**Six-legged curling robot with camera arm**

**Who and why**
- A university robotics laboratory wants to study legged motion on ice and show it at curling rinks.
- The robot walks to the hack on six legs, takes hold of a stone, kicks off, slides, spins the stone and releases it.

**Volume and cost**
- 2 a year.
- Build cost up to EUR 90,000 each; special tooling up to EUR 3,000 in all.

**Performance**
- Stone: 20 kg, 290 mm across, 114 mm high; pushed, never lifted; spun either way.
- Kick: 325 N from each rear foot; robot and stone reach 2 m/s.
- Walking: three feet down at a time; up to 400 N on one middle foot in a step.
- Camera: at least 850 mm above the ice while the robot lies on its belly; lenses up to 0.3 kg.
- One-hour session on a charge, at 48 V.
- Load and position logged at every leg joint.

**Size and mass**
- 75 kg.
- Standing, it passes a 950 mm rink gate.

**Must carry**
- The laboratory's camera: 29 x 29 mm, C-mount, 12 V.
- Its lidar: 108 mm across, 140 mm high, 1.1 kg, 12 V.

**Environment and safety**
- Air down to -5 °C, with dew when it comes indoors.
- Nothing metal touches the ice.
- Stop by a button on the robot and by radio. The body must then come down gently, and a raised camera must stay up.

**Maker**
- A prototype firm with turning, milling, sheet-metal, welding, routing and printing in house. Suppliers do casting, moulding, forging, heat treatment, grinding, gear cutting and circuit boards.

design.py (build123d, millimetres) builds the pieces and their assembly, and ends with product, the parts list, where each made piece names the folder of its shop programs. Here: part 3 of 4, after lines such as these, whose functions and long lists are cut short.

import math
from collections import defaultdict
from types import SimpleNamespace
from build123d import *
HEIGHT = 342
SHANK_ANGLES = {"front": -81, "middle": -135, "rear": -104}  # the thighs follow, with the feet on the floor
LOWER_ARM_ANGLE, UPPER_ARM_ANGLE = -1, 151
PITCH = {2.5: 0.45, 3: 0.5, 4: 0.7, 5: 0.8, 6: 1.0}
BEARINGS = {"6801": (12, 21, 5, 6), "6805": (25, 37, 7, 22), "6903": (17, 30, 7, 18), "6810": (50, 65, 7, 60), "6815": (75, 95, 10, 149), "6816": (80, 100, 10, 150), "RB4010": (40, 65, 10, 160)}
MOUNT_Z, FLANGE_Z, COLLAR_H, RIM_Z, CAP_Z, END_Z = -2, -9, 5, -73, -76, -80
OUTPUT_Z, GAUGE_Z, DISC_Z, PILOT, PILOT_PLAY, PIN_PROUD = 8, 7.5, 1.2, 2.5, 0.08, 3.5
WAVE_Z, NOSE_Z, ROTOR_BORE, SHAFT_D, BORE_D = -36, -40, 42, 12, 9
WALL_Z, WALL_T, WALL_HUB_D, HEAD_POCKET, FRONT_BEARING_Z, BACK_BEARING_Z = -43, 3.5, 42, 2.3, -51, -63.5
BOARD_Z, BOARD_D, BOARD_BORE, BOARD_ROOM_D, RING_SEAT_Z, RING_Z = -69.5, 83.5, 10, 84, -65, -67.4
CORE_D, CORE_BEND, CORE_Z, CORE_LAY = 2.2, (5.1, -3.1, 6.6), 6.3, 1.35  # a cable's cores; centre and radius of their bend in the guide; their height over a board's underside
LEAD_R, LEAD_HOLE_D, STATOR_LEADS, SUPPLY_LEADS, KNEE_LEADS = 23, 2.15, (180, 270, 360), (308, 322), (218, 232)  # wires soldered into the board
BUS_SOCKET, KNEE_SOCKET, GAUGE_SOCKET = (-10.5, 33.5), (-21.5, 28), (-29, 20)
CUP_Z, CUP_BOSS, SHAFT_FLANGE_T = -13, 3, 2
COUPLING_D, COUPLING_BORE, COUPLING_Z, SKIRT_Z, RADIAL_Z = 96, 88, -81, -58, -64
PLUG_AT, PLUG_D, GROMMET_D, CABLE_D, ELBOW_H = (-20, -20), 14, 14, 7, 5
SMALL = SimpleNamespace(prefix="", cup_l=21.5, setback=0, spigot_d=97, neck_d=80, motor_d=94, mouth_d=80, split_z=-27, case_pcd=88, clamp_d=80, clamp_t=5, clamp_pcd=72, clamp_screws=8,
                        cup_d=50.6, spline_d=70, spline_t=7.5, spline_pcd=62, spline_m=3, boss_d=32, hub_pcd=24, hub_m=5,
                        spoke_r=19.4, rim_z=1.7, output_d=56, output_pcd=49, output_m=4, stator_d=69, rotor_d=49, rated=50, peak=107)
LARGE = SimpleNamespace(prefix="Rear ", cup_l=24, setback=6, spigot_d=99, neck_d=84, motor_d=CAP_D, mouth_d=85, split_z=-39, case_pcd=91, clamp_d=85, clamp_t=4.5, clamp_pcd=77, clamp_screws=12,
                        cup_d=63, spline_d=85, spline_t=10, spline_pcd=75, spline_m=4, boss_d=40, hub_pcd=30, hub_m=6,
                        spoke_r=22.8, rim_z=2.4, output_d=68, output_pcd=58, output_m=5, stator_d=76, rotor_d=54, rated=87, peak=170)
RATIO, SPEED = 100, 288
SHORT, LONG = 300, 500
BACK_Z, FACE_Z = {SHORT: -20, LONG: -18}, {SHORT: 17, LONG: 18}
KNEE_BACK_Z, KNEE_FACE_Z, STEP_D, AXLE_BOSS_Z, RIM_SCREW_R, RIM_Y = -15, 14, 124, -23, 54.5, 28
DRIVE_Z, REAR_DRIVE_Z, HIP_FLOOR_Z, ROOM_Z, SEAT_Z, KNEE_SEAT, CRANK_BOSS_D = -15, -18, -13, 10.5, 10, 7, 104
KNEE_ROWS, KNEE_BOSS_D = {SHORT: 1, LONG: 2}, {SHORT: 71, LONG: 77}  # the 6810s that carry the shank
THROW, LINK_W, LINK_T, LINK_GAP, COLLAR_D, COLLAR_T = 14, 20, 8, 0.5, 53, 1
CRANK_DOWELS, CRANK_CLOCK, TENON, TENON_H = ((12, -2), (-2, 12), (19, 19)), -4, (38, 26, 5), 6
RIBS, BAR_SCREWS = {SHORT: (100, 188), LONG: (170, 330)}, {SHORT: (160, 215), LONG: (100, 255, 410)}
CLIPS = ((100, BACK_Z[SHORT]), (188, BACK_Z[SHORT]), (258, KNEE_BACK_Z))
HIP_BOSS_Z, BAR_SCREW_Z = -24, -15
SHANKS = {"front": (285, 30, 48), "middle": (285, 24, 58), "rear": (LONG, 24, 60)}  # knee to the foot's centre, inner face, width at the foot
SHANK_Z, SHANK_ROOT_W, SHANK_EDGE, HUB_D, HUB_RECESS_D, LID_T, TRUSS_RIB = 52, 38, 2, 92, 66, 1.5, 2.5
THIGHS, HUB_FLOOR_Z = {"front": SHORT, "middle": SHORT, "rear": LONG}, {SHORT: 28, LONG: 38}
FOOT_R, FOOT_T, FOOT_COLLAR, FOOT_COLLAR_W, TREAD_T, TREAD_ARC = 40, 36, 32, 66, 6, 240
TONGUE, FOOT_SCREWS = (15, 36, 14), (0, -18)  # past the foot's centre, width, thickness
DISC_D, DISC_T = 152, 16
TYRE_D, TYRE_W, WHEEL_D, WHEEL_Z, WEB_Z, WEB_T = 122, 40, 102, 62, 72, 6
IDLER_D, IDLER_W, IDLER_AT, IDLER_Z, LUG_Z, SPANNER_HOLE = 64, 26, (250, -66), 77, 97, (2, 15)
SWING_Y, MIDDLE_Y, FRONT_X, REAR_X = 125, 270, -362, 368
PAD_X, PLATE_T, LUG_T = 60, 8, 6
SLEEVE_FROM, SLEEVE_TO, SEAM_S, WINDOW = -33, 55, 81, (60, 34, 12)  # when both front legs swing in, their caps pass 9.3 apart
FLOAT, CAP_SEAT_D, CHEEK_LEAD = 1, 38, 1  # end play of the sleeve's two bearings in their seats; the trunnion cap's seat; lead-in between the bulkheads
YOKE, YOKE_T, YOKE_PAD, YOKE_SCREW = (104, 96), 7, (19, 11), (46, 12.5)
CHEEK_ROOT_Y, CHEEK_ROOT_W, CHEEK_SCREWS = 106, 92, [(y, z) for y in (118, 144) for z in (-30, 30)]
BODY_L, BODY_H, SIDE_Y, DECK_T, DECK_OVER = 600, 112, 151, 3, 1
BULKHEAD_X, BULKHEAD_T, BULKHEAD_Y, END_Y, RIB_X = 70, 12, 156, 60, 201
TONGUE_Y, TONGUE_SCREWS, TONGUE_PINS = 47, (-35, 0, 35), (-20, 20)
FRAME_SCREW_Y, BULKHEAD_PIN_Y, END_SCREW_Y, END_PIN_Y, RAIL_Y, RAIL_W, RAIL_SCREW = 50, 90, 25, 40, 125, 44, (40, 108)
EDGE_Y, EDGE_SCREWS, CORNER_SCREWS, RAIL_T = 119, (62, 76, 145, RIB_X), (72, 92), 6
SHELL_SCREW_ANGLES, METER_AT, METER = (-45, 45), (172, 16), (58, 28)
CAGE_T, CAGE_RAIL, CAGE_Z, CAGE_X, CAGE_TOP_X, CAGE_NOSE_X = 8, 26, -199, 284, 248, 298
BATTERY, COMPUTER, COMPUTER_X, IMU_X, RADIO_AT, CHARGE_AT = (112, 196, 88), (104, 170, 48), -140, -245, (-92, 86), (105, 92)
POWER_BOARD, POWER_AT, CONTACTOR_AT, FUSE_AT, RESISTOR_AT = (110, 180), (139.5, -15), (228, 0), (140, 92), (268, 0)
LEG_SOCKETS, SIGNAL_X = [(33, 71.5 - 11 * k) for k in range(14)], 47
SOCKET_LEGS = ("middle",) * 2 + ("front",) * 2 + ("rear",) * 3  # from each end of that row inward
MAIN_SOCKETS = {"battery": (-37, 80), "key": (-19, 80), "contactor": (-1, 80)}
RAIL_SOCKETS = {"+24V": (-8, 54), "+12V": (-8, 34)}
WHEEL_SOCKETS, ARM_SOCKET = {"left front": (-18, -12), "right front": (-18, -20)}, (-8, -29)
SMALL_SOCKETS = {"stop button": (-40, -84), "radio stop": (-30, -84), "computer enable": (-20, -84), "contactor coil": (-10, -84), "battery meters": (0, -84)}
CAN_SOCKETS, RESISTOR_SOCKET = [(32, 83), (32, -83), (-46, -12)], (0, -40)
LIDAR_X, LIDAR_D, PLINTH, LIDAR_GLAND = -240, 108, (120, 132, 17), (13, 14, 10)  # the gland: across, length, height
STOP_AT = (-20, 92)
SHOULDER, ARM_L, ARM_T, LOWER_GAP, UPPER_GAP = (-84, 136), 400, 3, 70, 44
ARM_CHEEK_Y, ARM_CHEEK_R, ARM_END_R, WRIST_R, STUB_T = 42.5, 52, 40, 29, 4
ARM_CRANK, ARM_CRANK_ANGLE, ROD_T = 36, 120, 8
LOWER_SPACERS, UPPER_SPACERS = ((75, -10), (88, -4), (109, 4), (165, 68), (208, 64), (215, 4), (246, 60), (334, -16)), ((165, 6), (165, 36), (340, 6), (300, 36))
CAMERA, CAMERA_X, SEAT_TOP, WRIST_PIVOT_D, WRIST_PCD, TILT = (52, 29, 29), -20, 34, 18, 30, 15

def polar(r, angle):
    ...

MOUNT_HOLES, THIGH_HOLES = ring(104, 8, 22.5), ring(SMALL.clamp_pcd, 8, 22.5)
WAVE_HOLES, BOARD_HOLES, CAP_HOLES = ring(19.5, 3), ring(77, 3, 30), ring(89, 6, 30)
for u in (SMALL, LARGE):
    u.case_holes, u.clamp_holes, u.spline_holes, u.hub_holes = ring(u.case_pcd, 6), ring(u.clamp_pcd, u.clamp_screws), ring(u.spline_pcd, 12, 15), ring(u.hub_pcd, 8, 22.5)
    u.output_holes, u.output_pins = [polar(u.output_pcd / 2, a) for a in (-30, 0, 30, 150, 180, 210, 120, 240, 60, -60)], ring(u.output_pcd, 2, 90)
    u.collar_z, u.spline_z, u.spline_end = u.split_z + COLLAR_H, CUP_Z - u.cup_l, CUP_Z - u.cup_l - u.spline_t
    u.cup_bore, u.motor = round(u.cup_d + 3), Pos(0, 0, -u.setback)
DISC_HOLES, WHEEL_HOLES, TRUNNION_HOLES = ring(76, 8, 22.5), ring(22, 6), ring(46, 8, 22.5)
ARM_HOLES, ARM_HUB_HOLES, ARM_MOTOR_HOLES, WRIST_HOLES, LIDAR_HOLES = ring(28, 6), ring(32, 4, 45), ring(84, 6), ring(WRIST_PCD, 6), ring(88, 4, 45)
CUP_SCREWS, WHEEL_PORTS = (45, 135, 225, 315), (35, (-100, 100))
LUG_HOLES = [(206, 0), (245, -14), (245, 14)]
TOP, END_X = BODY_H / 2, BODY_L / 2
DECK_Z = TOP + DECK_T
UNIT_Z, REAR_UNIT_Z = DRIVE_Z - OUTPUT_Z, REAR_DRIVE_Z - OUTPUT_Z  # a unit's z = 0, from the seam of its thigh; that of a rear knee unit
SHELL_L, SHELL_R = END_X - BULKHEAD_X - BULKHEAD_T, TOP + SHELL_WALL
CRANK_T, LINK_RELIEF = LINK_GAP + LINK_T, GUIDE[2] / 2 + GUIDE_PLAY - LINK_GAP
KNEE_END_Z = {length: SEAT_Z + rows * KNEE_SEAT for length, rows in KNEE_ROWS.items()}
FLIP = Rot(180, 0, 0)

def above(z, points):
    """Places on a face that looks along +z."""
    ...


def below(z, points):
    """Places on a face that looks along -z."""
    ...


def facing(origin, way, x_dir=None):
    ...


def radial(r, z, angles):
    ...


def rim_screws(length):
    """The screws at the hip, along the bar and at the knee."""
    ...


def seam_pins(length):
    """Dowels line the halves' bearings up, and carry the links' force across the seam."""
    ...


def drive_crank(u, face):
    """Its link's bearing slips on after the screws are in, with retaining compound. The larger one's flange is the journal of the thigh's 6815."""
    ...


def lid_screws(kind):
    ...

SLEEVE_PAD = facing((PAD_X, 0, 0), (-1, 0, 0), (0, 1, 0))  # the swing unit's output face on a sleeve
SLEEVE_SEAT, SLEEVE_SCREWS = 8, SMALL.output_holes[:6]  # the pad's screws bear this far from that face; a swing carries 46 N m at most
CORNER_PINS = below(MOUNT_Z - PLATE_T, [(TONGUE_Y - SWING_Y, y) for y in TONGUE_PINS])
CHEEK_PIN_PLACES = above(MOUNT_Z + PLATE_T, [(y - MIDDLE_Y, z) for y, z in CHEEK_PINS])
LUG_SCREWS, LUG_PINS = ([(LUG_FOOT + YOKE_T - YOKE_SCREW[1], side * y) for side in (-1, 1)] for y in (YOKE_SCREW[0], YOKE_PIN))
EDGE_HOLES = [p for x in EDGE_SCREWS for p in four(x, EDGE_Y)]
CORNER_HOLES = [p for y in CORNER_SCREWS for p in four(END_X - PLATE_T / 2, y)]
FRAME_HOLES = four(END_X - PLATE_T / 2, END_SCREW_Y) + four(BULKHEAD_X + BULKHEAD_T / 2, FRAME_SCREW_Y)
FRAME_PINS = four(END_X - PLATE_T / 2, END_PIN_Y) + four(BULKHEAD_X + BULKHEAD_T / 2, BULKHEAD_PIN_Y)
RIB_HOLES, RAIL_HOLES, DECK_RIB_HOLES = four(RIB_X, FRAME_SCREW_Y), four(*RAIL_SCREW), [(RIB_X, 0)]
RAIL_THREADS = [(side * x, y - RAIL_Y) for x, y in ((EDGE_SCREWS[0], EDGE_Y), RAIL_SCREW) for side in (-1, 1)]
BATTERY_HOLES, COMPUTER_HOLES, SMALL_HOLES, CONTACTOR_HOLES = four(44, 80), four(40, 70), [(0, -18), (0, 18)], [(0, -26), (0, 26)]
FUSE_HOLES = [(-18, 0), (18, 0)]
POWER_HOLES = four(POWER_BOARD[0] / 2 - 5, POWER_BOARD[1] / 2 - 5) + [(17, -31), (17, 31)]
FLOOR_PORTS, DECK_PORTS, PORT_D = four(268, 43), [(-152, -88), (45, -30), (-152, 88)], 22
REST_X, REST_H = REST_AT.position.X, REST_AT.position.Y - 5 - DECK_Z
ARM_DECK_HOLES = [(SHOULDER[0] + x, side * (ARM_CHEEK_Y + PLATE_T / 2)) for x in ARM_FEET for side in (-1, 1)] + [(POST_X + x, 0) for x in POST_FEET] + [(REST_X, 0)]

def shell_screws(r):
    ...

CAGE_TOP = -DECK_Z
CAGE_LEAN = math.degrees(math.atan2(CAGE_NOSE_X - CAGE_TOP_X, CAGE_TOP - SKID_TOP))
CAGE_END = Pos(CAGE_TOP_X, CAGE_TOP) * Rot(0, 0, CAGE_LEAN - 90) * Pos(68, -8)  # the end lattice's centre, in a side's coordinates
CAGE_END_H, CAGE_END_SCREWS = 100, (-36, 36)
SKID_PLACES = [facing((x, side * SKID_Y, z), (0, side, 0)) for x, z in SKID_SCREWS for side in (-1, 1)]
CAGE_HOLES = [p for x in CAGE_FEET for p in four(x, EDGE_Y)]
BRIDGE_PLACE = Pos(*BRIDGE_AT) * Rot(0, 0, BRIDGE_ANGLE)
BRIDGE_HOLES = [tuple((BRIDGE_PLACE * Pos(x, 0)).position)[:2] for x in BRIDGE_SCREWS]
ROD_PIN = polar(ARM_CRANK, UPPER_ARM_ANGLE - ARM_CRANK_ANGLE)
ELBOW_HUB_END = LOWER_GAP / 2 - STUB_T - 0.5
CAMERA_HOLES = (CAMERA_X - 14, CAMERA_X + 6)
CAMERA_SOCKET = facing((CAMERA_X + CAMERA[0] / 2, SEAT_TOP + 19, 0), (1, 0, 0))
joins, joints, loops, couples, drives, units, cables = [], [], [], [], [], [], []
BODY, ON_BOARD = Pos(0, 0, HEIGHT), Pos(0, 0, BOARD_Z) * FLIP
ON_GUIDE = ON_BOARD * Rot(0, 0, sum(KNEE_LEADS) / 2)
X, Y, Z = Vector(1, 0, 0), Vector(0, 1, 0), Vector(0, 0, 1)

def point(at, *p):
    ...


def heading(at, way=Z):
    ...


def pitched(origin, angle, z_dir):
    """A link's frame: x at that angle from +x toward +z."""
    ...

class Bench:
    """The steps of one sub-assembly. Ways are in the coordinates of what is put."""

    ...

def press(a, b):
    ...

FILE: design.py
def hinge(name, on, moves, at, axis, span=None, **more):
    joints.append({"name": name, "type": "hinge", "on": on, "moves": moves, "at": point(at, 0, 0, 0), "axis": list(axis), **({"range": list(span)} if span else {}), **more})


def drive_unit(name, at, out, fixed, moving, joint, axis, u=SMALL, role="single", **cap):
    """One unit: its case at at, its output clocked as out. joint is the hinge of that output.
    A "coupled" unit has no flange and no cap; the "feeding" one that carries it is closed once their cores are soldered in."""
    spinning, unit, motor, sensor, spun = f"{name} rotor", Bench(f"{name} unit"), Bench(f"{name} motor"), Bench(f"{name} sensor"), Bench(f"{name} spindle")
    sized, back, flanged = lambda piece: (u.prefix + piece).capitalize(), at * u.motor, role != "coupled"
    disc = sensor.put(sized("torque disc"), out, moving)
    sensor.dowels("Dowel 4x8", out, above(OUTPUT_Z, u.output_pins), PIN_PROUD, moving, disc)
    sensor.put(sized("gauge foil"), out, moving, join=(disc, "glue"))

    housing = unit.put(sized("gear housing") if flanged else "Knee gear housing", at, fixed)
    inner, outer = unit.bearing("RB4010", at * Pos(0, 0, -BEARINGS["RB4010"][2]), moving, fixed)
    unit.put(sized("clamp ring"), at, fixed)
    unit.screws("Cap screw M3x8", at, above(u.clamp_t - 3, u.clamp_holes), fixed)
    unit.put(sized("output hub"), out, moving, join=(inner, "press"))
    unit.put(sized("race plate"), out, moving, -Z)
    cup = unit.put(sized("flexspline"), out, moving, -Z)
    shaft = unit.put(sized("through shaft"), out, moving, -Z, 50)
    unit.take(sensor, out, Z, 20)
    unit.screws(f"Cap screw M{u.hub_m}x25", out, below(CUP_Z - CUP_BOSS - SHAFT_FLANGE_T, u.hub_holes), moving)
    unit.put(sized("circular spline"), at, fixed, -Z, 50)
    unit.screws(f"Cap screw M{u.spline_m}x{4 * u.spline_m}", at, below(u.spline_end, u.spline_holes), fixed)

    spindle = spun.put("Rotor shaft", back, spinning)
    magnets = spun.put(sized("rotor"), back, spinning, join=(spindle, "glue"))
    spun.put("Motor encoder ring", back, spinning, -Z, join=(spindle, "glue"))

    case = motor.put(sized("motor housing") if flanged else "Knee motor housing", back, fixed)
    inner, outer = motor.bearing("6805", back * Pos(0, 0, FRONT_BEARING_Z), spinning, fixed, -Z, 50)
    press(outer, case)
    press(spindle, inner)
    windings = motor.put(sized("stator"), back, fixed, -Z, join=(case, "glue"))
    if u is LARGE:
        motor.put("Board ring", back, fixed, -Z, join=(case, "press"))
    motor.take(spun, back, -Z, 50)
    wave = motor.put(sized("wave generator"), back, spinning)
    motor.screws("Cap screw M3x10", back, above(WAVE_Z, WAVE_HOLES), spinning)

    unit.take(motor, at, -Z)
    unit.screws("Cap screw M3x10", at, above(u.collar_z, u.case_holes), fixed, 55)
    inner, outer = unit.bearing("6801", back * Pos(0, 0, BACK_BEARING_Z), moving, spinning, -Z)
    press(inner, shaft)
    press(outer, spindle)
    unit.put("Output encoder ring", out * u.motor, moving, -Z, join=(shaft, "glue"))
    unit.put("Board insulator", back * Pos(0, 0, BOARD_Z), fixed, -Z)
    board = unit.put("Driver board", back * ON_BOARD, fixed)
    unit.screws("Button screw M2.5x6", back, below(BOARD_Z - 1.6, BOARD_HOLES), fixed)
    if role == "feeding":
        unit.put("Core guide", back * ON_GUIDE, fixed, travel=15, join=(board, "glue"))
    elif role == "single":
        close_unit(unit, back, fixed, **cap)

    units.append((u, back, out, fixed, moving, flanged))
    hinge(spinning, fixed, spinning, at, axis)
    couples.append({"follows": spinning, "drive": joint, "ratio": -RATIO, "between": [wave, cup], "unit": True})
    drives.append({"joint": name, "by": [windings, magnets], "rated": u.rated, "peak": u.peak, "speed": SPEED, "brake": False})
    return unit, housing


def close_unit(bench, at, body, grommet="Grommet", turn=0, aim=0):
    """The cap is turned on its six screws by turn, and an elbow grommet points at the angle aim."""
    cap = bench.put("Unit cap", at * Rot(0, 0, turn), body, -Z, 12)
    bench.screws("Cap screw M2.5x6", at, below(END_Z + 2.5, CAP_HOLES), body)
    bench.put(grommet, at * Rot(0, 0, aim) * Pos(0, 0, END_Z) * FLIP, body, travel=10, join=(cap, "snap"))
    bench.put("Port plug", at * Rot(0, 0, turn) * Pos(*PLUG_AT, END_Z) * FLIP, body, travel=10, join=(cap, "snap"))


def mount(bench, at, body):
    bench.screws("Cap screw M3x12", at, below(FLANGE_Z, MOUNT_HOLES), body)


SWAP = facing((0, 0, 0), -Z, Y)  # turns a crank over, so that it is thrown toward +y
CLOCK, PITCH_AXIS = Rot(0, 0, CRANK_CLOCK), (0, -1, 0)
SWING_RANGE = {"front": (-10, 95), "middle": (-25, 25), "rear": (-20, 20)}
THIGH_RANGE = {"front": (100, 300), "middle": (-185, 10), "rear": (-60, 60)}  # from +x toward +z
KNEE_RANGE = {"front": (-150, 185), "middle": (-160, 160), "rear": (-160, 160)}  # from straight; a front shank folds flat to hold the stone

class Leg:
    def __init__(self, kind, side):
        self.kind, self.side, self.name = kind, side, f"{'left' if side < 0 else 'right'} {kind}"
        self.hip, self.thigh, self.crank, self.shank = (f"{self.name} {x}" for x in ("hip", "thigh", "crank", "shank"))
        self.length, self.size = (LONG, "Long") if kind == "rear" else (SHORT, "Short")
        shank_angle = SHANK_ANGLES[kind]
        rise = math.degrees(math.asin((FOOT_R - HEIGHT - polar(SHANKS[kind][0], shank_angle)[1]) / self.length))
        thigh_angle = 180 - rise if kind == "front" else rise
        x, y = {"front": (FRONT_X, SWING_Y), "middle": (0, MIDDLE_Y), "rear": (REAR_X, SWING_Y)}[kind]
        self.centre = Vector(x, side * y, HEIGHT)
        seam, way = (self.centre, -side * Y) if kind == "rear" else (self.centre + side * SEAM_S * Y, side * Y)
        self.at_thigh, self.at_crank = pitched(seam, thigh_angle, way), pitched(seam, shank_angle, way)
        self.at_shank = pitched(point(self.at_thigh, self.length, 0, 0), shank_angle, way)
        bend = round(shank_angle - thigh_angle + 180) % 360 - 180
        hinge(f"{self.name} swing", "body", self.hip, Pos(self.centre), (-side, 0, 0), SWING_RANGE[kind])
        hinge(self.thigh, self.hip, self.thigh, self.at_thigh, PITCH_AXIS, [round(a - thigh_angle) for a in THIGH_RANGE[kind]])
        hinge(f"{self.name} knee", self.thigh, self.shank, self.at_shank, PITCH_AXIS, [a - bend for a in KNEE_RANGE[kind]])
        hinge(self.crank, self.hip if kind == "rear" else self.thigh, self.crank, self.at_crank, PITCH_AXIS)
        self.bench = self.parallel_hip() if kind == "rear" else self.serial_hip()
        self.lower_leg(self.bench)

    def eye(self, bench, rod, body, at, carrier):
        """The bearing in one eye of a link; gives its inner ring."""
        if self.length == SHORT:
            inner, outer = bench.bearing("6810", at * Pos(0, 0, LINK_T - BEARINGS["6810"][2]), carrier, body)
            press(outer, rod)
            return inner
        bench.put("Needle set", at, body, travel=15)
        inner = bench.put("Eccentric race", at, carrier, -Z, 15)
        bench.put("Needle washer", at, carrier, travel=15)
        return inner

    def link(self, bench, number, way, drive_crank=None):
        """Link 1 lies on the -z side of the seam, link 2 on the +z side. Bearings, eccentrics and dowels are pressed in aside, where each ring can be backed."""
        body, turned = f"{self.name} link {number}", Pos() if number == 1 else SWAP
        at_hip, at_knee = self.at_crank * turned, self.at_shank * turned
        start, group = point(at_hip, THROW, 0, 0), Bench(body)
        at = Location(start, self.at_thigh.orientation) * (FLIP if number == 1 else Pos()) * Pos(0, 0, LINK_GAP)
        rod = group.put(f"{self.size} link", at, body)
        ends = (at, self.crank), (at * Pos(self.length, 0), self.shank)
        knee = self.eye(group, rod, body, *ends[1])
        crank = group.put("Axle crank" if number == 1 else "Shank crank" if self.length == SHORT else "Rear shank crank", at_knee, self.shank, -Z, join=(knee, "press"))
        hip = self.eye(group, rod, body, *ends[0])
        if number == 2:
            group.dowels("Dowel 6x12", at_knee, above(0, CRANK_DOWELS), 6, self.shank, crank)
        if drive_crank:
            joins.append([hip, drive_crank, "glue"])
        else:
            group.put("Tail crank", at_hip, self.crank, -Z, join=(hip, "press"))
        bench.take(group, self.at_thigh, way, 40)
        hinge(body, self.crank, body, Pos(start), PITCH_AXIS)
        loops.append({"between": [body, self.shank], "at": point(at_knee, THROW, 0, 0), "axis": list(PITCH_AXIS)})

    def half(self, bench, which, way, tail):
        """A thigh half with its knee bearing and slide strips. The one that closes the thigh carries the tail crank's bush, the other the seam's dowels."""
        group, at = Bench(f"{self.thigh} {which}"), self.at_thigh * (FLIP if which == "back" else Pos())
        half = group.put(f"{self.size} thigh {which}", self.at_thigh, self.thigh)
        if which == "back":
            group.put("Knee bush", at * Pos(self.length, 0, SEAT_Z), self.thigh, -Z, join=(half, "press"))
        else:
            for row in range(KNEE_ROWS[self.length]):
                press(group.bearing("6810", at * Pos(self.length, 0, KNEE_END_Z[self.length] - (row + 1) * KNEE_SEAT), self.shank, self.thigh, -Z)[1], half)
        if tail:
            group.put("Tail bush", at * Pos(0, 0, SEAT_Z), self.thigh, -Z, join=(half, "press"))
        else:
            group.dowels("Dowel 4x16", at, below(0, seam_pins(self.length)), 8, self.thigh, half)
        for x in RIBS[self.length]:
            group.put("Slide strip" if self.length == SHORT else "Long slide strip", at * Pos(x, 0, ROOM_Z), self.thigh, -Z, 20, (half, "glue"))
        bench.take(group, self.at_thigh, way, 40)

    def linkage(self, bench, u, face, first, way):
        """Into the open half, from way: the drive crank, the link of that number, the guides, and the other link on its dowels."""
        at, group = self.at_crank * (Pos() if first == 1 else SWAP), Bench(self.crank)
        crank = group.put((u.prefix + "drive crank").capitalize(), at, self.crank)
        group.dowels("Dowel 6x12", at, above(0, CRANK_DOWELS), 6, self.crank, crank)
        if u is LARGE:
            press(group.bearing("6815", at * Pos(0, 0, -ROOM_Z) * FLIP, self.crank, self.thigh)[0], crank)
        bench.take(group, at, Z, 40)
        bench.screws(f"Cap screw M{u.output_m}x10", at * CLOCK, above(face + 5, u.output_holes[:3]), self.crank, 30)
        bench.screws("Countersunk screw M4x10" if u is SMALL else "Countersunk screw M5x14", at * CLOCK, above(-CRANK_T - COLLAR_T, u.output_holes[3:8]), self.crank, 30)
        self.link(bench, first, way, crank)
        for x in RIBS[self.length]:
            bench.put("Link guide", self.at_thigh * Pos(x, 0), self.thigh, way, 20)
        self.link(bench, 3 - first, way)
        bench.screws("Cap screw M6x20", at, [Pos(0, 0, SEAT_Z - 2)], self.crank)

    def close_thigh(self, bench):
        hip, bar, knee = rim_screws(self.length)
        if self.length == SHORT:
            bench.screws("Cap screw M2.5x20", self.at_thigh, above(FACE_Z[SHORT] - 3, hip), self.thigh)
        bench.screws("Cap screw M2.5x20", self.at_thigh, below(BAR_SCREW_Z, bar), self.thigh)
        bench.screws("Cap screw M2.5x16", self.at_thigh, below(KNEE_BACK_Z + 3, knee), self.thigh)
        washer = self.at_shank * Pos(0, 0, -SEAT_Z - KNEE_SEAT) * FLIP
        bench.put("Axle washer", washer, self.shank)
        bench.screws("Countersunk screw M4x12", washer, [Pos(0, 0, 6)], self.shank)

    def serial_hip(self):
        """The swing unit turns a sleeve; the thigh unit on its inner end turns the knee unit, which lies in it and carries the thigh.
        The cup's four screws are reached through the sleeve's windows: with them out and the knee's cores undone, leg and knee unit slide off whole, with the sleeve's bearing."""
        name, bench = self.name, Bench(f"{self.name} leg")
        sleeve_at = facing(self.centre, self.side * Y, X)
        swing_out = sleeve_at * SLEEVE_PAD * Pos(0, 0, -OUTPUT_Z)
        self.at_swing = swing = facing(swing_out.position, -X, self.side * Y)
        self.plates = [(bench.put("Corner plate" if self.kind == "front" else "Drive cheek", swing, "body"), swing)]
        bench.take(drive_unit(f"{name} swing", swing, swing_out, "body", self.hip, f"{name} swing", (-self.side, 0, 0))[0], swing, -Z)
        mount(bench, swing, "body")
        if self.kind == "middle":  # the trunnion's bearing is pressed on aside, with the sleeve's pad on the anvil
            cheek_at, group = facing((-swing.position.X, self.centre.Y, HEIGHT), X, self.side * Y), Bench(f"{name} sleeve")
            trunnion = group.put("Middle sleeve", sleeve_at, self.hip)
            press(group.bearing("6903", cheek_at * Pos(0, 0, MOUNT_Z + FLOAT), self.hip, "body", -Z)[0], trunnion)
            bench.take(group, sleeve_at, -X, 40)
        else:
            bench.put("Front sleeve", sleeve_at, self.hip, -X)
        bench.screws("Cap screw M4x14", sleeve_at * SLEEVE_PAD, above(SLEEVE_SEAT, SLEEVE_SCREWS), self.hip, 130)

        knee, stack = self.at_thigh * Pos(0, 0, UNIT_Z), Bench(f"{name} stack")
        out = knee * Pos(0, 0, COUPLING_Z - OUTPUT_Z)
        self.at_first = first = facing(out.position, self.side * Y, X)
        stack.take(drive_unit(self.thigh, first, out, self.hip, self.thigh, self.thigh, PITCH_AXIS, role="feeding")[0], first)
        cup = stack.put("Coupling cup", knee, self.thigh)
        stack.screws("Countersunk screw M4x10", knee, above(COUPLING_Z + 4, SMALL.output_holes), self.thigh, 30)
        stack.put("Core grommet", knee * Pos(0, 0, COUPLING_Z + 4), self.thigh, travel=30, join=(cup, "snap"))
        unit, housing = drive_unit(f"{name} knee", knee, self.at_crank * CLOCK * Pos(0, 0, UNIT_Z), self.thigh, self.crank, self.crank, PITCH_AXIS, role="coupled")
        stack.take(unit, knee)
        stack.screws("Countersunk screw M4x8", knee, radial(COUPLING_D / 2, RADIAL_Z, CUP_SCREWS), self.thigh)
        close_unit(stack, first, self.hip, "Elbow grommet" if self.kind == "front" else "Grommet")
        bench.take(stack, first, -Z, 120)
        mount(bench, first, self.hip)
        press(bench.bearing("6816", sleeve_at * Pos(0, 0, SLEEVE_TO - FLOAT - BEARINGS["6816"][2]), self.thigh, self.hip)[0], housing)

        self.half(bench, "back", Z, tail=False)
        bench.screws("Countersunk screw M4x16", self.at_thigh, above(HIP_FLOOR_Z, THIGH_HOLES), self.thigh)
        self.linkage(bench, SMALL, DRIVE_Z, 1, Z)
        self.half(bench, "face", Z, tail=True)
        self.close_thigh(bench)

        if self.kind == "middle":
            group = Bench(f"{name} cheek")
            plate = group.put("Bearing cheek", cheek_at, "body")
            cap = cheek_at * Pos(0, 0, MOUNT_Z) * FLIP
            group.put("Trunnion cap", cap, "body")
            group.screws("Button screw M3x10", cap, above(3, TRUNNION_HOLES), "body")
            bench.take(group, cheek_at, -Z, 30)
            self.plates.append((plate, cheek_at))
        return bench

    def parallel_hip(self):
        """Thigh unit and knee unit face each other on two dowelled lugs, with the thigh between them. The crank runs in both halves of the thigh, and floats in them lengthwise."""
        name, bench, limb, outside = self.name, Bench(f"{self.name} leg"), Bench(f"{self.name} limb"), Bench(f"{self.name} outer side")
        self.at_swing = swing = facing((END_X - PLATE_T - MOUNT_Z, self.centre.Y, HEIGHT), X, self.side * Y)
        swing_out = facing(swing.position, X, self.side * Z)
        self.plates = [(bench.put("Corner plate", swing, "body"), swing)]
        bench.take(drive_unit(f"{name} swing", swing, swing_out, "body", self.hip, f"{name} swing", (-self.side, 0, 0))[0], swing, -Z)
        mount(bench, swing, "body")
        yoke = bench.put("Rear yoke", swing_out * Pos(0, 0, OUTPUT_Z), self.hip)
        bench.screws("Countersunk screw M4x12", swing_out, above(OUTPUT_Z + YOKE_T, SMALL.output_holes), self.hip)

        self.at_first, self.at_second = (facing(self.centre, way * self.side * Y, -X) * Pos(0, 0, z) for way, z in ((-1, UNIT_Z), (1, REAR_UNIT_Z)))
        limb.put("Rear lug", self.at_second, self.hip)
        limb.take(drive_unit(f"{name} knee", self.at_second, self.at_crank * SWAP * CLOCK * Pos(0, 0, REAR_UNIT_Z), self.hip, self.crank, self.crank, PITCH_AXIS, LARGE,
                             grommet="Elbow grommet", aim=180)[0], self.at_second, -Z)
        drives[-1]["with"] = self.thigh
        mount(limb, self.at_second, self.hip)
        self.half(limb, "face", -Z, tail=False)
        self.linkage(limb, LARGE, REAR_DRIVE_Z, 2, -Z)

        outside.put("Rear lug", self.at_first, self.hip)
        outside.take(drive_unit(self.thigh, self.at_first, self.at_thigh * Pos(0, 0, UNIT_Z), self.hip, self.thigh, self.thigh, PITCH_AXIS, LARGE, turn=60)[0], self.at_first, -Z)
        mount(outside, self.at_first, self.hip)
        self.half(outside, "back", Z, tail=True)
        outside.screws("Countersunk screw M5x10", self.at_thigh, above(-ROOM_Z, LARGE.output_holes), self.thigh)
        limb.take(outside, self.at_thigh, -Z, 40)
        self.close_thigh(limb)
        bench.take(limb, swing, Z, 40)
        for at in (self.at_first, self.at_second):
            bench.dowels("Dowel 5x24", at, below(MOUNT_Z - PLATE_T, LUG_PINS), 0, self.hip, yoke)
            bench.screws("Cap screw M6x25", at, below(MOUNT_Z - PLATE_T, LUG_SCREWS), self.hip)
        return bench

    def lower_leg(self, bench):
        at, body, (length, inner, _), title = self.at_shank, self.shank, SHANKS[self.kind], self.kind.title()
        group, foot = Bench(body), Bench(f"{self.name} foot")
        shank_name = group.put(f"{title} shank", at, body)
        group.put(f"{title} shank lid", at * Pos(0, 0, inner), body, -Z)
        group.screws("Button screw M2.5x6", at, below(inner, lid_screws(self.kind)), body)
        self.at_foot = toe = at * Pos(length, 0, (inner + SHANK_Z) / 2)
        core = foot.put("Foot core", toe, body)
        foot.put("Foot tread", toe, body, join=(core, "glue"))
        group.take(foot, toe, X)
        group.screws("Cap screw M4x16", toe, above(FOOT_T / 2 - 5, [(x, 0) for x in FOOT_SCREWS]), body)
        bench.take(group, at, Z, 30)
        bench.screws(f"Cap screw M6x{HUB_FLOOR_Z[self.length] + 7}", at, [Pos(0, 0, HUB_FLOOR_Z[self.length])], body)
        face = at * Pos(0, 0, SHANK_Z)
        if self.kind == "rear":
            bench.put("Hub cap", face, body, travel=15, join=(shank_name, "press"))
        elif self.kind == "middle":
            bench.put("Knee disc", face, body)
            bench.screws("Cap screw M3x16", face, above(DISC_T - 6, DISC_HOLES), body)
        else:
            self.wheels(bench)

    def wheels(self, bench):
        at, body, wheel, idler = self.at_shank, self.shank, f"{self.name} wheel", f"{self.name} idler"
        motor = [bench.add("Wheel motor", at, body), bench.add("Wheel motor output", at, wheel)]
        bench.step(motor, at, Z, 30)
        bench.screws("Cap screw M3x8", at, above(SHANK_Z + 3, DISC_HOLES[::2]), body)
        group = Bench(wheel)
        rim = group.put("Wheel rim", at, wheel)
        group.put("Tyre", at * Pos(0, 0, WHEEL_Z + (TYRE_W - 1) / 2), wheel, -Z, 50, (rim, "glue"))
        bench.take(group, at, Z, 30)
        bench.screws("Cap screw M3x10", at, above(WEB_Z + WEB_T, WHEEL_HOLES), wheel, 40)
        hinge(wheel, body, wheel, at * Pos(0, 0, WEB_Z), PITCH_AXIS)
        drives.append({"joint": wheel, "by": motor, "rated": 1.2, "peak": 3, "speed": 600, "brake": False})

        group, axle = Bench(f"{self.name} lug"), at * Pos(IDLER_AT[0], -self.side * IDLER_AT[1], LUG_Z)
        group.put("Left idler lug" if self.side < 0 else "Right idler lug", at, body)
        group.put("Idler wheel", axle * Pos(0, 0, IDLER_Z - LUG_Z), idler, Vector(1, self.side, 0).normalized(), 70)
        group.put("Idler axle", axle, body, travel=50)
        end = axle * Pos(0, 0, IDLER_Z - IDLER_W / 2 - 5.5 - LUG_Z) * FLIP
        group.put("Axle washer", end, body)
        group.screws("Countersunk screw M4x12", end, [Pos(0, 0, 6)], body)
        bench.take(group, at, Z, 30)
        bench.screws("Cap screw M4x16", at, above(SHANK_Z + 10, LUG_HOLES), body, 60)
        hinge(idler, body, idler, axle * Pos(0, 0, IDLER_Z - LUG_Z), PITCH_AXIS)
        for x, z in CLIPS:
            clip = self.at_thigh * Pos(x, 0, z) * FLIP * Rot(0, 0, 0 if self.side < 0 else 180)
            bench.put("Cable clip", clip, self.thigh, travel=15)
            bench.screws("Button screw M3x6", clip, [Pos(0, 0, 2)], self.thigh)


AT_SHOULDER = pitched((SHOULDER[0], 0, HEIGHT + SHOULDER[1]), 0, -Y)
AT_LOWER = AT_SHOULDER * Rot(0, 0, LOWER_ARM_ANGLE)
AT_ELBOW = AT_LOWER * Pos(ARM_L, 0)
AT_UPPER = pitched(AT_ELBOW.position, UPPER_ARM_ANGLE, Y)
AT_WRIST = pitched(point(AT_UPPER, ARM_L, 0, 0), 0, -Y)


def upper_arm():
    bench, rod, head, half = Bench("upper arm"), Bench("arm rod"), Bench("camera head"), UPPER_GAP / 2
    post = AT_SHOULDER * Pos(*polar(ARM_CRANK, ARM_CRANK_ANGLE))
    at_rod = post * Rot(0, 0, LOWER_ARM_ANGLE)
    bar = rod.put("Arm rod", at_rod, "arm rod")
    for x in (0, ARM_L):
        rod.put("Rod bush", at_rod * Pos(x, 0), "arm rod", join=(bar, "press"))
    fork = rod.put("Rod post", post, "body", -Y)
    rod.put("Dowel 8x20", post * Pos(0, 0, -10), "body", join=(fork, "press"))
    hinge("arm rod", "body", "arm rod", post, PITCH_AXIS)
    loops.append({"between": ["arm rod", "upper arm"], "at": point(at_rod, ARM_L, 0, 0), "axis": list(PITCH_AXIS)})

    head.put("Camera seat", AT_WRIST, "camera")
    head.put("Camera", AT_WRIST, "camera", Y)
    head.screws("Cap screw M3x8", AT_WRIST, [facing((x, SEAT_TOP - 4, 0), -Y) for x in CAMERA_HOLES], "camera", 65)
    head.put("Lens", AT_WRIST * facing((CAMERA_X - CAMERA[0] / 2, SEAT_TOP + CAMERA[1] / 2, 0), -X), "camera")
    head.put("Camera plug", AT_WRIST * CAMERA_SOCKET, "camera", travel=15)

    hub = bench.put("Elbow hub", AT_UPPER, "upper arm")
    for turn in (Pos(), FLIP):
        press(bench.bearing("6801", AT_UPPER * turn * Pos(0, 0, ELBOW_HUB_END - BEARINGS["6801"][2]), "lower arm", "upper arm")[1], hub)
    for way, seats in ((1, above), (-1, below)):
        plate = bench.put("Upper arm plate", AT_UPPER * Pos(0, 0, half if way > 0 else -half - ARM_T), "upper arm", way * Z)
        bench.screws("Button screw M3x8", AT_UPPER, seats(way * (half + ARM_T), ARM_HUB_HOLES), "upper arm")
        if way > 0:
            for spot in (*UPPER_SPACERS, ROD_PIN):
                bench.put("Upper spacer", AT_UPPER * Pos(*spot), "upper arm", -Z)
            bench.take(rod, AT_UPPER, -Z)
            bench.take(head, AT_UPPER, -Z)
        bench.screws("Button screw M4x10", AT_UPPER, seats(way * (half + ARM_T), (*UPPER_SPACERS, ROD_PIN)), "upper arm")
        washer = AT_UPPER * seats(way * (half + ARM_T), [(ARM_L, 0)])[0]
        clamp = bench.put("Wrist ring", washer, "camera")
        bench.screws("Button screw M3x10", washer, above(2, WRIST_HOLES), "camera")
    hinge("camera tilt", "upper arm", "camera", AT_WRIST, PITCH_AXIS, (-TILT, TILT), holds_by=[clamp, plate])
    return bench


def arm():
    bench, half, outside, cheek_z = Bench("arm"), LOWER_GAP / 2, LOWER_GAP / 2 + ARM_T, ARM_CHEEK_Y + PLATE_T
    bench.put("Arm motor cheek", AT_SHOULDER * Pos(0, 0, ARM_CHEEK_Y), "body")
    motor = [bench.add("Arm motor", AT_SHOULDER * Pos(0, 0, cheek_z), "body"), bench.add("Arm motor output", AT_LOWER * Pos(0, 0, cheek_z), "lower arm")]
    bench.step(motor, AT_SHOULDER, Z, 30)
    bench.screws("Countersunk screw M4x14", AT_SHOULDER, below(ARM_CHEEK_Y, ARM_MOTOR_HOLES), "body")
    bench.put("Lower arm plate", AT_LOWER * Pos(0, 0, half), "lower arm", -Z)
    bench.screws("Button screw M3x10", AT_LOWER, below(half, ARM_HOLES), "lower arm")
    for spot in LOWER_SPACERS:
        bench.put("Lower spacer", AT_LOWER * Pos(*spot), "lower arm", -Z)
    bench.put("Arm bridge", AT_LOWER * BRIDGE_PLACE, "lower arm", -Z)
    bench.put("Arm stub", AT_ELBOW * Pos(0, 0, half) * FLIP, "lower arm")
    bench.take(upper_arm(), AT_LOWER, -Z, 100)
    bench.put("Arm stub", AT_ELBOW * Pos(0, 0, -half), "lower arm", -Z)
    right = Bench("right arm plate")
    right.put("Lower arm plate", AT_LOWER * Pos(0, 0, -outside), "lower arm")
    stub = right.put("Arm stub", AT_LOWER * Pos(0, 0, -outside) * FLIP, "lower arm")
    right.screws("Button screw M3x6", AT_LOWER, above(-half, ARM_HOLES), "lower arm")
    bench.take(right, AT_LOWER, -Z)
    bench.put("Stirrup", AT_ELBOW, "lower arm", -Y, 90)
    for way, seats in ((1, above), (-1, below)):
        bench.screws("Button screw M4x10", AT_LOWER, seats(way * outside, LOWER_SPACERS), "lower arm")
        bench.screws("Button screw M3x8", AT_LOWER, seats(way * outside, BRIDGE_HOLES), "lower arm")
        bench.screws("Button screw M3x10", AT_ELBOW, seats(way * (outside + ARM_T), ARM_HOLES), "lower arm")
    right = Bench("right arm cheek")
    plate = right.put("Arm bearing cheek", AT_SHOULDER * Pos(0, 0, -cheek_z), "body")
    inner, outer = right.bearing("6801", AT_SHOULDER * Pos(0, 0, -ARM_CHEEK_Y - BEARINGS["6801"][2]), "lower arm", "body")
    press(inner, stub)
    press(outer, plate)
    bench.take(right, AT_SHOULDER, -Z)
    hinge("arm", "body", "lower arm", AT_SHOULDER, PITCH_AXIS, (0, 60))
    hinge("elbow", "lower arm", "upper arm", AT_ELBOW, PITCH_AXIS)
    drives.append({"joint": "arm", "by": motor, "rated": 15, "peak": 30, "speed": 30, "brake": True})  # the brake is inside the actuator
    return bench


def deck():
    bench, top = Bench("deck"), BODY * Pos(0, 0, DECK_Z)
    plate = bench.put("Deck", BODY * Pos(0, 0, TOP), "body")
    for turn in (0, 180):
        bench.put("Rail", BODY * Rot(0, 0, turn) * Pos(0, RAIL_Y, TOP - RAIL_T), "body", -Z)
        bench.screws("Button screw M4x10", BODY * Rot(0, 0, turn) * Pos(0, RAIL_Y), above(DECK_Z, RAIL_THREADS[:2]), "body")
    bench.put("Arm rest", top * Pos(REST_X, 0), "body")
    bench.take(arm(), top, Z, 30)
    bench.screws("Button screw M4x10", BODY, below(TOP, ARM_DECK_HOLES[:-1]), "body")
    bench.screws("Button screw M4x16", BODY, below(TOP, ARM_DECK_HOLES[-1:]), "body")
    bench.put("Radio", top * Pos(*RADIO_AT), "body")
    bench.screws("Button screw M3x10", top * Pos(*RADIO_AT), below(-DECK_T, SMALL_HOLES), "body")
    bench.put("Plinth", top * Pos(LIDAR_X, 0), "body", -X, 60)
    bench.step([bench.add(f"Lidar {x}", top * Pos(LIDAR_X, 0, PLINTH[2]), "body") for x in ("base", "window", "head")], top, Z, 30)
    bench.screws("Cap screw M4x25", BODY * Pos(LIDAR_X, 0), below(TOP, LIDAR_HOLES), "body")
    bench.put("Stop button", top * Pos(*STOP_AT), "body", join=(plate, "snap"))
    bench.put("Charging socket", top * Pos(*CHARGE_AT), "body", join=(plate, "snap"))
    for spot in DECK_PORTS:
        bench.put("Port grommet", top * Pos(*spot), "body", travel=10, join=(plate, "snap"))
    return bench, plate


def robot():
    """Each frame is screwed to the floor as it is put, and dowels place the bulkheads and every hip."""
    bench, floor = Bench("robot"), BODY * Pos(0, 0, -TOP)
    plate = bench.put("Floor", BODY * Pos(0, 0, -DECK_Z), "body")
    bench.dowels("Dowel 4x8", floor, above(0, FRAME_PINS), 5, "body", plate)
    for spot in FLOOR_PORTS:
        bench.put("Port grommet", floor * Pos(*spot), "body", travel=10, join=(plate, "snap"))
    for end in (-1, 1):
        for piece, x in (("Middle bulkhead", BULKHEAD_X), ("Rib", RIB_X), ("End bulkhead", END_X - PLATE_T)):
            bench.put(piece, BODY * facing((end * x, 0, 0), end * X, end * Y), "body", Y)
            bench.screws("Button screw M4x10", BODY, below(-DECK_Z, [p for p in FRAME_HOLES + RIB_HOLES if 0 <= end * p[0] - x < BULKHEAD_T]), "body")
    for turn in (0, 180):
        bench.put("Rail", floor * Rot(0, 0, turn) * Pos(0, RAIL_Y), "body", travel=130)
        bench.screws("Button screw M4x10", BODY * Rot(0, 0, turn) * Pos(0, RAIL_Y), below(-DECK_Z, RAIL_THREADS[2:]), "body")

    legs = {(kind, side): Leg(kind, side) for kind in SHANK_ANGLES for side in (-1, 1)}

    def hang(kind, travel, pins, screws):
        for side in (-1, 1):
            bench.take(legs[kind, side].bench, BODY, side * Y, travel)
            for name, at in legs[kind, side].plates:
                bench.dowels("Dowel 4x16", at, pins, 0, "body", name)
                bench.screws("Cap screw M5x16", at, screws, "body")

    for kind in ("front", "rear"):
        hang(kind, 200, CORNER_PINS, below(MOUNT_Z - PLATE_T, [(TONGUE_Y - SWING_Y, y) for y in TONGUE_SCREWS]))
    bench.screws("Button screw M4x10", BODY, below(-DECK_Z, CORNER_HOLES), "body")
    for end in (-1, 1):
        for side in (-1, 1):
            at = BODY * facing((end * END_X, side * SWING_Y, 0), side * Y, -end * X)
            shell = bench.put("Front side" if end < 0 else "Rear side", at, "body", travel=90)
            bench.screws("Button screw M3x6", at, shell_screws(SHELL_R), "body")
            if end < 0:
                bench.put("Battery meter", at * Pos(*METER_AT, SIDE_Y - SWING_Y), "body", join=(shell, "snap"))
    hang("middle", 100, CHEEK_PIN_PLACES, above(MOUNT_Z + PLATE_T, [(y - MIDDLE_Y, z) for y, z in CHEEK_SCREWS]))

    for piece, spot, holes, size in (("Battery", (0, 0), BATTERY_HOLES, "M4x10"), ("Computer", (COMPUTER_X, 0), COMPUTER_HOLES, "M4x10"), ("Contactor", CONTACTOR_AT, CONTACTOR_HOLES, "M4x10"),
                                     ("Main fuse", FUSE_AT, FUSE_HOLES, "M4x10"), ("Brake resistor", RESISTOR_AT, SMALL_HOLES, "M3x10"), ("Inertial sensor", (IMU_X, 0), SMALL_HOLES, "M3x10")):
        bench.put(piece, floor * Pos(*spot), "body", travel=130)
        bench.screws(f"Button screw {size}", floor * Pos(*spot), below(-DECK_T, holes), "body")
    board = floor * Pos(*POWER_AT)
    bench.step([bench.add("Standoff", board * Pos(*spot), "body") for spot in POWER_HOLES], board, Z, 130)
    bench.screws("Button screw M3x8", board, below(-DECK_T, POWER_HOLES), "body")
    bench.put("Power board", board * Pos(0, 0, 12), "body", travel=130)
    bench.screws("Button screw M3x6", board, above(13.6, POWER_HOLES), "body")

    for side in (-1, 1):
        bench.put("Cage side", pitched((0, side * EDGE_Y, HEIGHT), 0, -Y), "body", -Y, 20)
    bench.screws("Cap screw M4x35", BODY, below(CAGE_TOP - CAGE_RAIL, EDGE_HOLES), "body")
    for end in (-1, 1):
        (x, z, _), (nx, nz) = CAGE_END.position, polar(1, CAGE_LEAN)
        at = BODY * facing((end * x, 0, z), (end * nx, 0, nz), Y)
        bench.put("Cage end", at, "body", -Z, 40)
        bench.screws("Button screw M4x16", at, [facing((side * (EDGE_Y + CAGE_T / 2), u, 0), side * X) for side in (-1, 1) for u in CAGE_END_SCREWS], "body")
    bench.put("Cage floor", BODY * Pos(0, 0, CAGE_Z), "body", -Z, 20)
    bench.screws("Cap screw M4x16", BODY, below(CAGE_Z - CAGE_T, CAGE_HOLES), "body")
    bench.put("Skid", BODY, "body", -Z, 50)
    bench.screws("Button screw M4x16", BODY, SKID_PLACES, "body")

    top, plate = deck()
    bench.take(top, BODY, Z, 60)
    bench.screws("Button screw M4x10", BODY, above(DECK_Z, [p for p in EDGE_HOLES + CORNER_HOLES if abs(p[0]) > BULKHEAD_X]), "body")
    under_arm = [bench.add("Button screw M4x10", BODY * place, "body") for place in above(DECK_Z, DECK_RIB_HOLES)]
    bench.steps.append({"put": under_arm, "path": [[0, 0, 14], [0, -2 * SIDE_Y, 0]]})  # the arm is swung up to tighten it
    bench.put("Power plug", AT_POWER_PLUG, "body", join=(plate, "rests"))
    bench.put("Lidar plug", AT_LIDAR_PLUG, "body", Y, 10, join=(plate, "rests"))
    return bench, legs


AT_POWER_PLUG = BODY * Pos(8, -82, DECK_Z) * Rot(0, 0, 25)
AT_LIDAR_PLUG = BODY * Pos(-78, -104, DECK_Z + 8.5) * facing((0, 0, 0), X, Y)


def on(body, at, *points):
    return [(body, (at * Pos(*p)).position) for p in points]


def inside(*points):
    return on("body", BODY, *points)


def cable(d, *runs, finish="black rubber"):
    """A cable past these corners, each rounded as widely as its neighbours allow."""
    corners = sum(runs, [])
    steps = [b - a for (_, a), (_, b) in zip(corners, corners[1:])]
    bent = [False] + [a.get_angle(b) > 1 for a, b in zip(steps, steps[1:])] + [False]
    through = []
    for k, (body, spot) in enumerate(corners):
        before, after = steps[max(k - 1, 0)], steps[min(k, len(steps) - 1)]
        lead = bent[k] and min(60, before.length / (1 + bent[k - 1]), after.length / (1 + bent[k + 1]))
        for step, along in ((before, -lead), (after, lead)):
            place = spot + step.normalized() * along
            if not through or (place - Vector(through[-1][1])).length > 0.5:
                through.append([body, [round(v, 2) for v in place], [round(v, 4) for v in step.normalized()]])
    cables.append({"d": d, "finish": finish, "through": through})


LANE, PLUG_Z = 37, -40  # over the battery; at the power board
JACKET_Z, KNEE_CORE_Z, FLAT_LEAD_Z = 9, 5.3, 3.8  # over a driver board's underside: where a cable's jacket ends, and where the knee's cores and the gauges' lead run
LAY = (255, 15, 135)  # where the three cores lie in their bundle
BOARD_ENDS = [*[polar(LEAD_R, a) for a in SUPPLY_LEADS], BUS_SOCKET]
KNEE_ENDS = [*[polar(LEAD_R, a) for a in KNEE_LEADS], KNEE_SOCKET]
CORE_FINISHES = ("red rubber", "black rubber", "grey plastic")


def plug(x, y, top=LANE):
    """Up from a socket of the power board."""
    return inside(*[(POWER_AT[0] + x, POWER_AT[1] + y, z) for z in (PLUG_Z, top)])


def port(x, y, top, bottom):
    """Down through a grommet of the floor."""
    return inside((x, y, top), (x, y, -TOP + 2), (x, y, -DECK_Z - 2), (x, y, bottom))


def into(body, unit, back):
    """In through a unit's grommet, from a corner so far behind its cap."""
    return on(body, unit, (0, 0, END_Z - back), (0, 0, END_Z - 1), (0, 0, BOARD_Z - JACKET_Z))


def land(body, unit, spot, z):
    """Over a driver board's parts at that height, and down to a socket or a soldered hole."""
    return on(body, unit * ON_BOARD, (*spot, z), (*spot, 1.6))

def knee_feed(leg):
    """Three fine-stranded cores take up the thigh's turning by twisting over 48 mm of the hollow shaft, between the core guide and the cup's grommet.
    Beyond these they lie still, side by side and clear of the unit's own cores."""
    knee, board, guide = leg.at_thigh * Pos(0, 0, UNIT_Z), leg.at_first * ON_BOARD, leg.at_first * ON_GUIDE
    (x, z, r), way = CORE_BEND, heading(board.inverse() * knee, X)
    twist, far = math.degrees(math.atan2(way[1], way[0])), BOARD_Z - OUTPUT_Z
    for lane, start, end, angle, finish in zip((0, CORE_D, -CORE_D), KNEE_ENDS, BOARD_ENDS, LAY, CORE_FINISHES):
        if lane < 0:  # the signal lead goes round to its socket
            first = land(leg.hip, leg.at_first, start, KNEE_CORE_Z)[::-1] + on(leg.hip, board, (-16, 12, KNEE_CORE_Z), (-16, -7, KNEE_CORE_Z))
        else:
            first = land(leg.hip, leg.at_first, start, z + r)[::-1]
        bend = on(leg.hip, guide, (x + r + 2, lane, z + r), (x - r, lane, z + r), (x - r, lane, z), (x - r, lane, z - r), (CORE_LAY if lane == 0 else x - r, lane, z - 2 * r))
        laid = [(*polar(CORE_LAY, angle + twist * k / 6), z - 3 * r + (far + 4 * r - z) * k / 6) for k in range(7)]
        cable(CORE_D, first, bend, on(leg.hip, board, *laid[:3]), on(leg.thigh, board, *laid[3:]),
              on(leg.thigh, knee * ON_BOARD, *[(*polar(CORE_LAY, angle), KNEE_CORE_Z + rise) for rise in (3, 0)]), land(leg.thigh, knee, end, KNEE_CORE_Z), finish=finish)


def leg_cables(leg):
    s, (port_x, port_y), elbow = leg.side, FLOOR_PORTS[-1], END_Z - ELBOW_H
    sockets = [spot for spot, kind in zip(LEG_SOCKETS[::s], SOCKET_LEGS) if kind == leg.kind]
    for x, y in sockets:  # the signal cores leave the jacket for a plug of their own
        cable(CORE_D, plug(SIGNAL_X, y, -31), inside((POWER_AT[0] + x, POWER_AT[1] + y, -28)), finish=CORE_FINISHES[2])
    if leg.kind == "front":
        cable(CABLE_D, plug(*sockets[0]), inside((110, s * 52, LANE), (-130, s * 52, LANE), (-191, s * 70, 20)), into("body", leg.at_swing, 23))
        # Out along the swing axis, past the cap's rim, and down in a loop that is slack for the whole swing
        cable(CABLE_D, plug(*sockets[1]), inside((110, s * 43, LANE), (-170, s * 43, LANE)), port(-port_x - 2, s * (port_y - 4), 20, -88), inside((-312, s * 62, -178), (-378, s * 40, -172), (-362, s * 24, -112), (-306, s * 20, -82)),
              on(leg.hip, leg.at_first, (56, 0, elbow), (16, 0, elbow), (0, 0, elbow), (0, 0, BOARD_Z - JACKET_Z)))
        over_step = (SHORT - STEP_D / 2, s * 10, BACK_Z[SHORT] - 3.5)
        clips = sorted([over_step, *[(x + past, s * 10, z - 4.2) for x, z in CLIPS for past in (-7, 7)]])
        hub = s * WHEEL_PORTS[1][1]
        cable(5, plug(*WHEEL_SOCKETS[leg.name]), inside((60, s * 35, LANE), (-170, s * 35, LANE)), port(-port_x - 2, s * (port_y + 4), 10, -100), inside((-350, s * 95, -140), (-425, s * 150, -110)),
              on(leg.thigh, leg.at_thigh, (70, s * 10, BACK_Z[SHORT] - 4.2), *clips, (335, 0, -60), (405, 0, -25)),
              on(leg.shank, leg.at_shank, *[(*polar(r, hub), WHEEL_PORTS[0]) for r in (100, 48, 28)], (*polar(10, hub), 38)))
    elif leg.kind == "middle":
        cable(CABLE_D, plug(*sockets[0], 5), port(port_x - 4.5, s * port_y, 5, -86), inside((274, s * 140, -86), (215, s * 235, -45)), into("body", leg.at_swing, 45))
        cable(CABLE_D, plug(*sockets[1]), inside((110, s * 61, LANE), (20, s * 61, LANE), (0, s * 108, LANE)), into(leg.hip, leg.at_first, 34))
    else:
        cable(CABLE_D, plug(*sockets[0], 20), inside((191, s * 80, 20)), into("body", leg.at_swing, 23))
        cable(CABLE_D, plug(*sockets[1], 14), port(port_x + 2.3, s * (port_y + 4), 14, -98), inside((310, s * 150, -108), (345, s * 225, -85), (REAR_X - 12, s * 262, -45)), into(leg.hip, leg.at_first * LARGE.motor, 24))
        cable(CABLE_D, plug(*sockets[2], 32), port(port_x + 2.3, s * (port_y - 4), 32, -105), inside((335, s * 22, -140), (REAR_X + 85, s * 14, -110)),
              on(leg.hip, leg.at_second * LARGE.motor, (-80, 0, elbow), (-16, 0, elbow), (0, 0, elbow), (0, 0, BOARD_Z - JACKET_Z)))
    if leg.kind != "rear":
        knee_feed(leg)


def wire(legs):
    for leg in legs.values():
        leg_cables(leg)
    for u, at, out, fixed, moving, capped in units:  # the cores of a unit's cable, and the gauges' flat lead
        for spot, angle, finish in zip(BOARD_ENDS if capped else (), LAY, CORE_FINISHES):
            cable(CORE_D, on(fixed, at * ON_BOARD, *[(*polar(CORE_LAY, angle), z) for z in (JACKET_Z, CORE_Z)]), land(fixed, at, spot, CORE_Z), finish=finish)
        path = [(*polar(r, 45), z) for r, z in ((u.spoke_r - 3, GAUGE_Z + 0.25), (8, GAUGE_Z + 0.25), (4, GAUGE_Z + 0.25), (4, 0))]
        way = heading(out.inverse() * at * ON_GUIDE, -X)
        turn = (math.degrees(math.atan2(way[1], way[0])) + 135) % 360 - 180  # it winds along the shaft's wall
        coil = [(*polar(4, 45 + turn * k / 6), (BACK_BEARING_Z - u.setback) * k / 6) for k in range(1, 7)]
        cable(0.3, on(moving, out, *path, *coil[:3]), on(fixed, out, *coil[3:]), on(fixed, at * ON_GUIDE, (-4, 0, FLAT_LEAD_Z)), land(fixed, at, GAUGE_SOCKET, FLAT_LEAD_Z), finish="#c8862c plastic")

    (front_x, front_y), (x, y), (radio_x, radio_y), red = *DECK_PORTS, "red rubber"
    rise = lambda x, y, top: inside((x, y, 38), (x, y, DECK_Z - 2), (x, y, top))
    radio = lambda y: rise(radio_x, radio_y + y, 74) + inside((RADIO_AT[0] - 27, radio_y + y, 74))
    key = lambda reach, top, z: on("body", AT_POWER_PLUG, (reach, 0, top - DECK_Z), (reach, 0, z), (24, 0, z))
    pole = lambda name, way, top: plug(MAIN_SOCKETS[name][0] + 3.6 * way, MAIN_SOCKETS[name][1], top)
    stud = lambda at, x, y, top, z: inside(*[(at[0] + x, at[1] + y, level) for level in (top, z - TOP)])
    cable(5, inside((BATTERY[0] / 2, FUSE_AT[1] - 6, -12)), stud(FUSE_AT, -15, 0, -12, 26), finish=red)
    cable(5, pole("battery", 1, 0), stud(FUSE_AT, 15, 0, 0, 26), finish=red)
    cable(5, pole("battery", -1, -12), inside((BATTERY[0] / 2, POWER_AT[1] + MAIN_SOCKETS["battery"][1], -12)))
    for way, reach, top, z in ((1, 88, 106, 16), (-1, 94, 112, 6)):  # the key's leads end in a plug of their own, which passes the deck's grommet
        cable(5, pole("key", way, 18), inside((63 + 3 * way, 40, 18 - 3 * way), (63 + 3 * way, 6, 18 - 3 * way), (63, y + 12, 44 - 3 * way), (x + 3 * way, y - 3, 44 - 3 * way), (x + 3 * way, y - 3, DECK_Z - 2), (x + 3 * way, y - 3, top)),
              key(reach, top, z), finish=red)
        cable(5, pole("contactor", way, 24 + 3 * way), stud(CONTACTOR_AT, 0, 9 * way, 24 + 3 * way, 60), finish=red)
        cable(2.5, plug(RESISTOR_SOCKET[0] + 2.5 * way, RESISTOR_SOCKET[1], -10), inside((245, -40 - 2 * way, -10)), stud(RESISTOR_AT, 0, 21 * way, -10, 22), finish=red)
    small = {name: plug(*spot, 24) for name, spot in SMALL_SOCKETS.items()}
    cable(3, plug(*SMALL_SOCKETS["contactor coil"], -22), inside((210, -60, -22), (CONTACTOR_AT[0] - 6, CONTACTOR_AT[1] - 18, -22)))
    cable(4, small["stop button"], inside((90, -40, 28), (90, 60, 28), (60, 78, LANE), (STOP_AT[0] + 8, STOP_AT[1], LANE + 2)))
    cable(3, small["radio stop"], inside((95, -40, 28), (95, 56, 28), (60, 72, LANE), (-90, 76, LANE)), radio(3))
    cable(4, inside((BATTERY[0] / 2, CHARGE_AT[1] - 6, 20), (*CHARGE_AT, 20), (*CHARGE_AT, DECK_Z - 17)))
    computer = lambda y: inside((-40, y, LANE), (-54, y, LANE), (-68, y, LANE), (-68, y, -25), (COMPUTER_X + COMPUTER[0] / 2, y, -25))
    for k, spot in enumerate((*RAIL_SOCKETS.values(), *CAN_SOCKETS)):  # 24 V, 12 V for the sensors, and the three CAN buses
        cable(4, plug(*spot), inside((90, 20 - 6 * k, LANE)), computer(20 - 6 * k))
    cable(3, plug(*SMALL_SOCKETS["computer enable"]), inside((90, -16, LANE)), computer(-16))
    cable(4, inside((COMPUTER_X - COMPUTER[0] / 2, 60, -25), (-208, 60, -25), (-208, 60, 15)), radio(-3))
    cable(3, inside((COMPUTER_X - COMPUTER[0] / 2, 0, -34), (IMU_X + 21, 0, -38)))
    for s in (-1, 1):
        cable(3, small["battery meters"], inside((104, s * 68, 24), (60, s * 68, LANE), (-90, s * 68, LANE), (METER_AT[0] - END_X, s * 100, 20), (METER_AT[0] - END_X, s * 108, -s * METER_AT[1]),
                                                 (METER_AT[0] - END_X, s * (SIDE_Y - 16), -s * METER_AT[1])))

    cable(4, computer(-27)[::-1], rise(x - 4, y + 4, 78), inside((-10, -66, 70)), on("body", AT_LIDAR_PLUG, (0, 0, 58), (0, 0, 28)))
    cable(6, on("body", AT_LIDAR_PLUG, (0, 0, -28), (0, 0, -75)), inside((-178, -88, 130), (-172, -52, 215), (LIDAR_X + 20, -36, 200), (LIDAR_X + 10, -28, 198)))
    gland = [(LIDAR_X, -LIDAR_D / 2 - LIDAR_GLAND[1] - past, DECK_Z + PLINTH[2] + LIDAR_GLAND[2]) for past in (26, 0)]
    cable(5, inside((COMPUTER_X - COMPUTER[0] / 2, -60, -25), (-208, -60, -25), (-208, -60, 15)), rise(front_x - 4, front_y, 84), inside(*gland))
    cable(5, plug(*ARM_SOCKET), inside((60, -76, LANE)), rise(front_x + 3, front_y, 100), inside((-132, -88, 128), (SHOULDER[0] - 40, -66, SHOULDER[1] - 14)))
    cable(4, computer(-22)[::-1], rise(x + 2, y + 5, 88), inside((-15, -18, 90), (SHOULDER[0], -18, 95), (SHOULDER[0], -18, SHOULDER[1])),
          on("lower arm", AT_LOWER, (40, 10, 16), (120, 35, 15), (260, 25, 15), (340, 6, 15), *[(ARM_L + x, y, 15) for x, y in (polar(34, -110), polar(34, -35))]),
          on("upper arm", AT_UPPER, (-13, 31, -15), (62, 24, -15), (140, 21, -15), (200, 21, -12), (318, 18, -8)), on("camera", AT_WRIST * CAMERA_SOCKET, (0, 0, 72), (0, 0, 26)))


STANCE = {"front thigh": 5.5, "front knee": 13, "middle thigh": 11, "middle knee": 8.5, "middle swing": 0, "rear thigh": 1.5, "rear knee": 6, "rear swing": 0}
LIFT = {"front thigh": -14, "front knee": 4, "middle thigh": 12, "middle knee": -18, "middle swing": 8, "rear thigh": 9, "rear knee": -3, "rear swing": 4}


def both(**moves):
    return {f"{side} {joint.replace('_', ' ')}": angle for joint, angle in moves.items() for side in ("left", "right")}


def lifted(side):
    """The tripod with the middle leg of the other side."""
    other = "right" if side == "left" else "left"
    return {f"{other if 'middle' in joint else side} {joint}": STANCE[joint] + lift for joint, lift in LIFT.items()}


SHOW = [{"move": both(**STANCE), "seconds": 0.3},
        {"move": lifted("left"), "seconds": 0.4},
        {"move": both(**STANCE), "seconds": 0.4},
        {"move": lifted("right"), "seconds": 0.4},
        {"move": both(**STANCE), "seconds": 0.4},
        {"move": {"arm": 60, **both(front_thigh=-34, front_knee=85, middle_thigh=0, middle_knee=0)}, "seconds": 1},
        {"move": both(front_swing=90), "seconds": 0.9},
        {"move": {"arm": 0, **both(front_thigh=-16, front_knee=89, front_wheel=360)}, "seconds": 1},
        {"move": both(rear_thigh=-4, rear_knee=50, front_wheel=540), "seconds": 0.4, "steady": True},
        {"move": both(rear_thigh=-36, rear_knee=120, front_wheel=720), "seconds": 0.4, "steady": True},
        {"move": both(front_thigh=-34, front_knee=65), "seconds": 0.5}]


def made(material, finish, **more):
    return {"material": material, "finish": finish, **more}


def bought(name, finish, grams, material="steel", holes=None, **more):
    """holes: the thread's size, its depth, and the places of the tapped holes."""
    if holes:
        m, depth, seats = holes
        more["threads"] = [{"male": False, "d": m, "pitch": PITCH[m], "from": point(p, 0, 0, 0), "to": point(p, 0, 0, -depth)} for p in seats]
    return {"bought": name, "finish": finish, "grams": grams, "material": material, **more}


AL, STRONG, STEEL, SHEET = "aluminium 6061-T6", "aluminium 7075-T6", "alloy steel 42CrMo4", "aluminium 5052-H32"
CARBON = "phenolic laminate"
RED, BLACK, SILVER = "#96202c anodised aluminium", "#17181a anodised aluminium", "aluminium"
REDUCER, MOTOR = "strain wave reducer set, size 20, 100:1", "frameless brushless motor 69 x 22 with thermistor, 48 V, 0.66 N m rated, 2.1 N m peak"
REAR_REDUCER, REAR_MOTOR = "strain wave reducer set, size 25, 100:1", "frameless brushless motor 76 x 22 with thermistor, 48 V, 1.2 N m rated, 3.3 N m peak, wound for 12 A at the rated torque"
WHEEL_MOTOR, ARM_MOTOR, LIDAR = "flat servo gearmotor 65 mm with driver, 24 V 20 W, 1.2 N m", "flat planetary servo actuator 98 mm with driver, 48 V 60 W, 15 N m, with a power-off brake of 12 N m at the output", "lidar, 16 lines, 12 V 12 W"
C_MOUNT, M8_FINE = {"d": 25.4, "pitch": 0.794}, {"d": 8, "pitch": 1}
LENS_AT = (CAMERA_X - CAMERA[0] / 2, SEAT_TOP + CAMERA[1] / 2, 0)
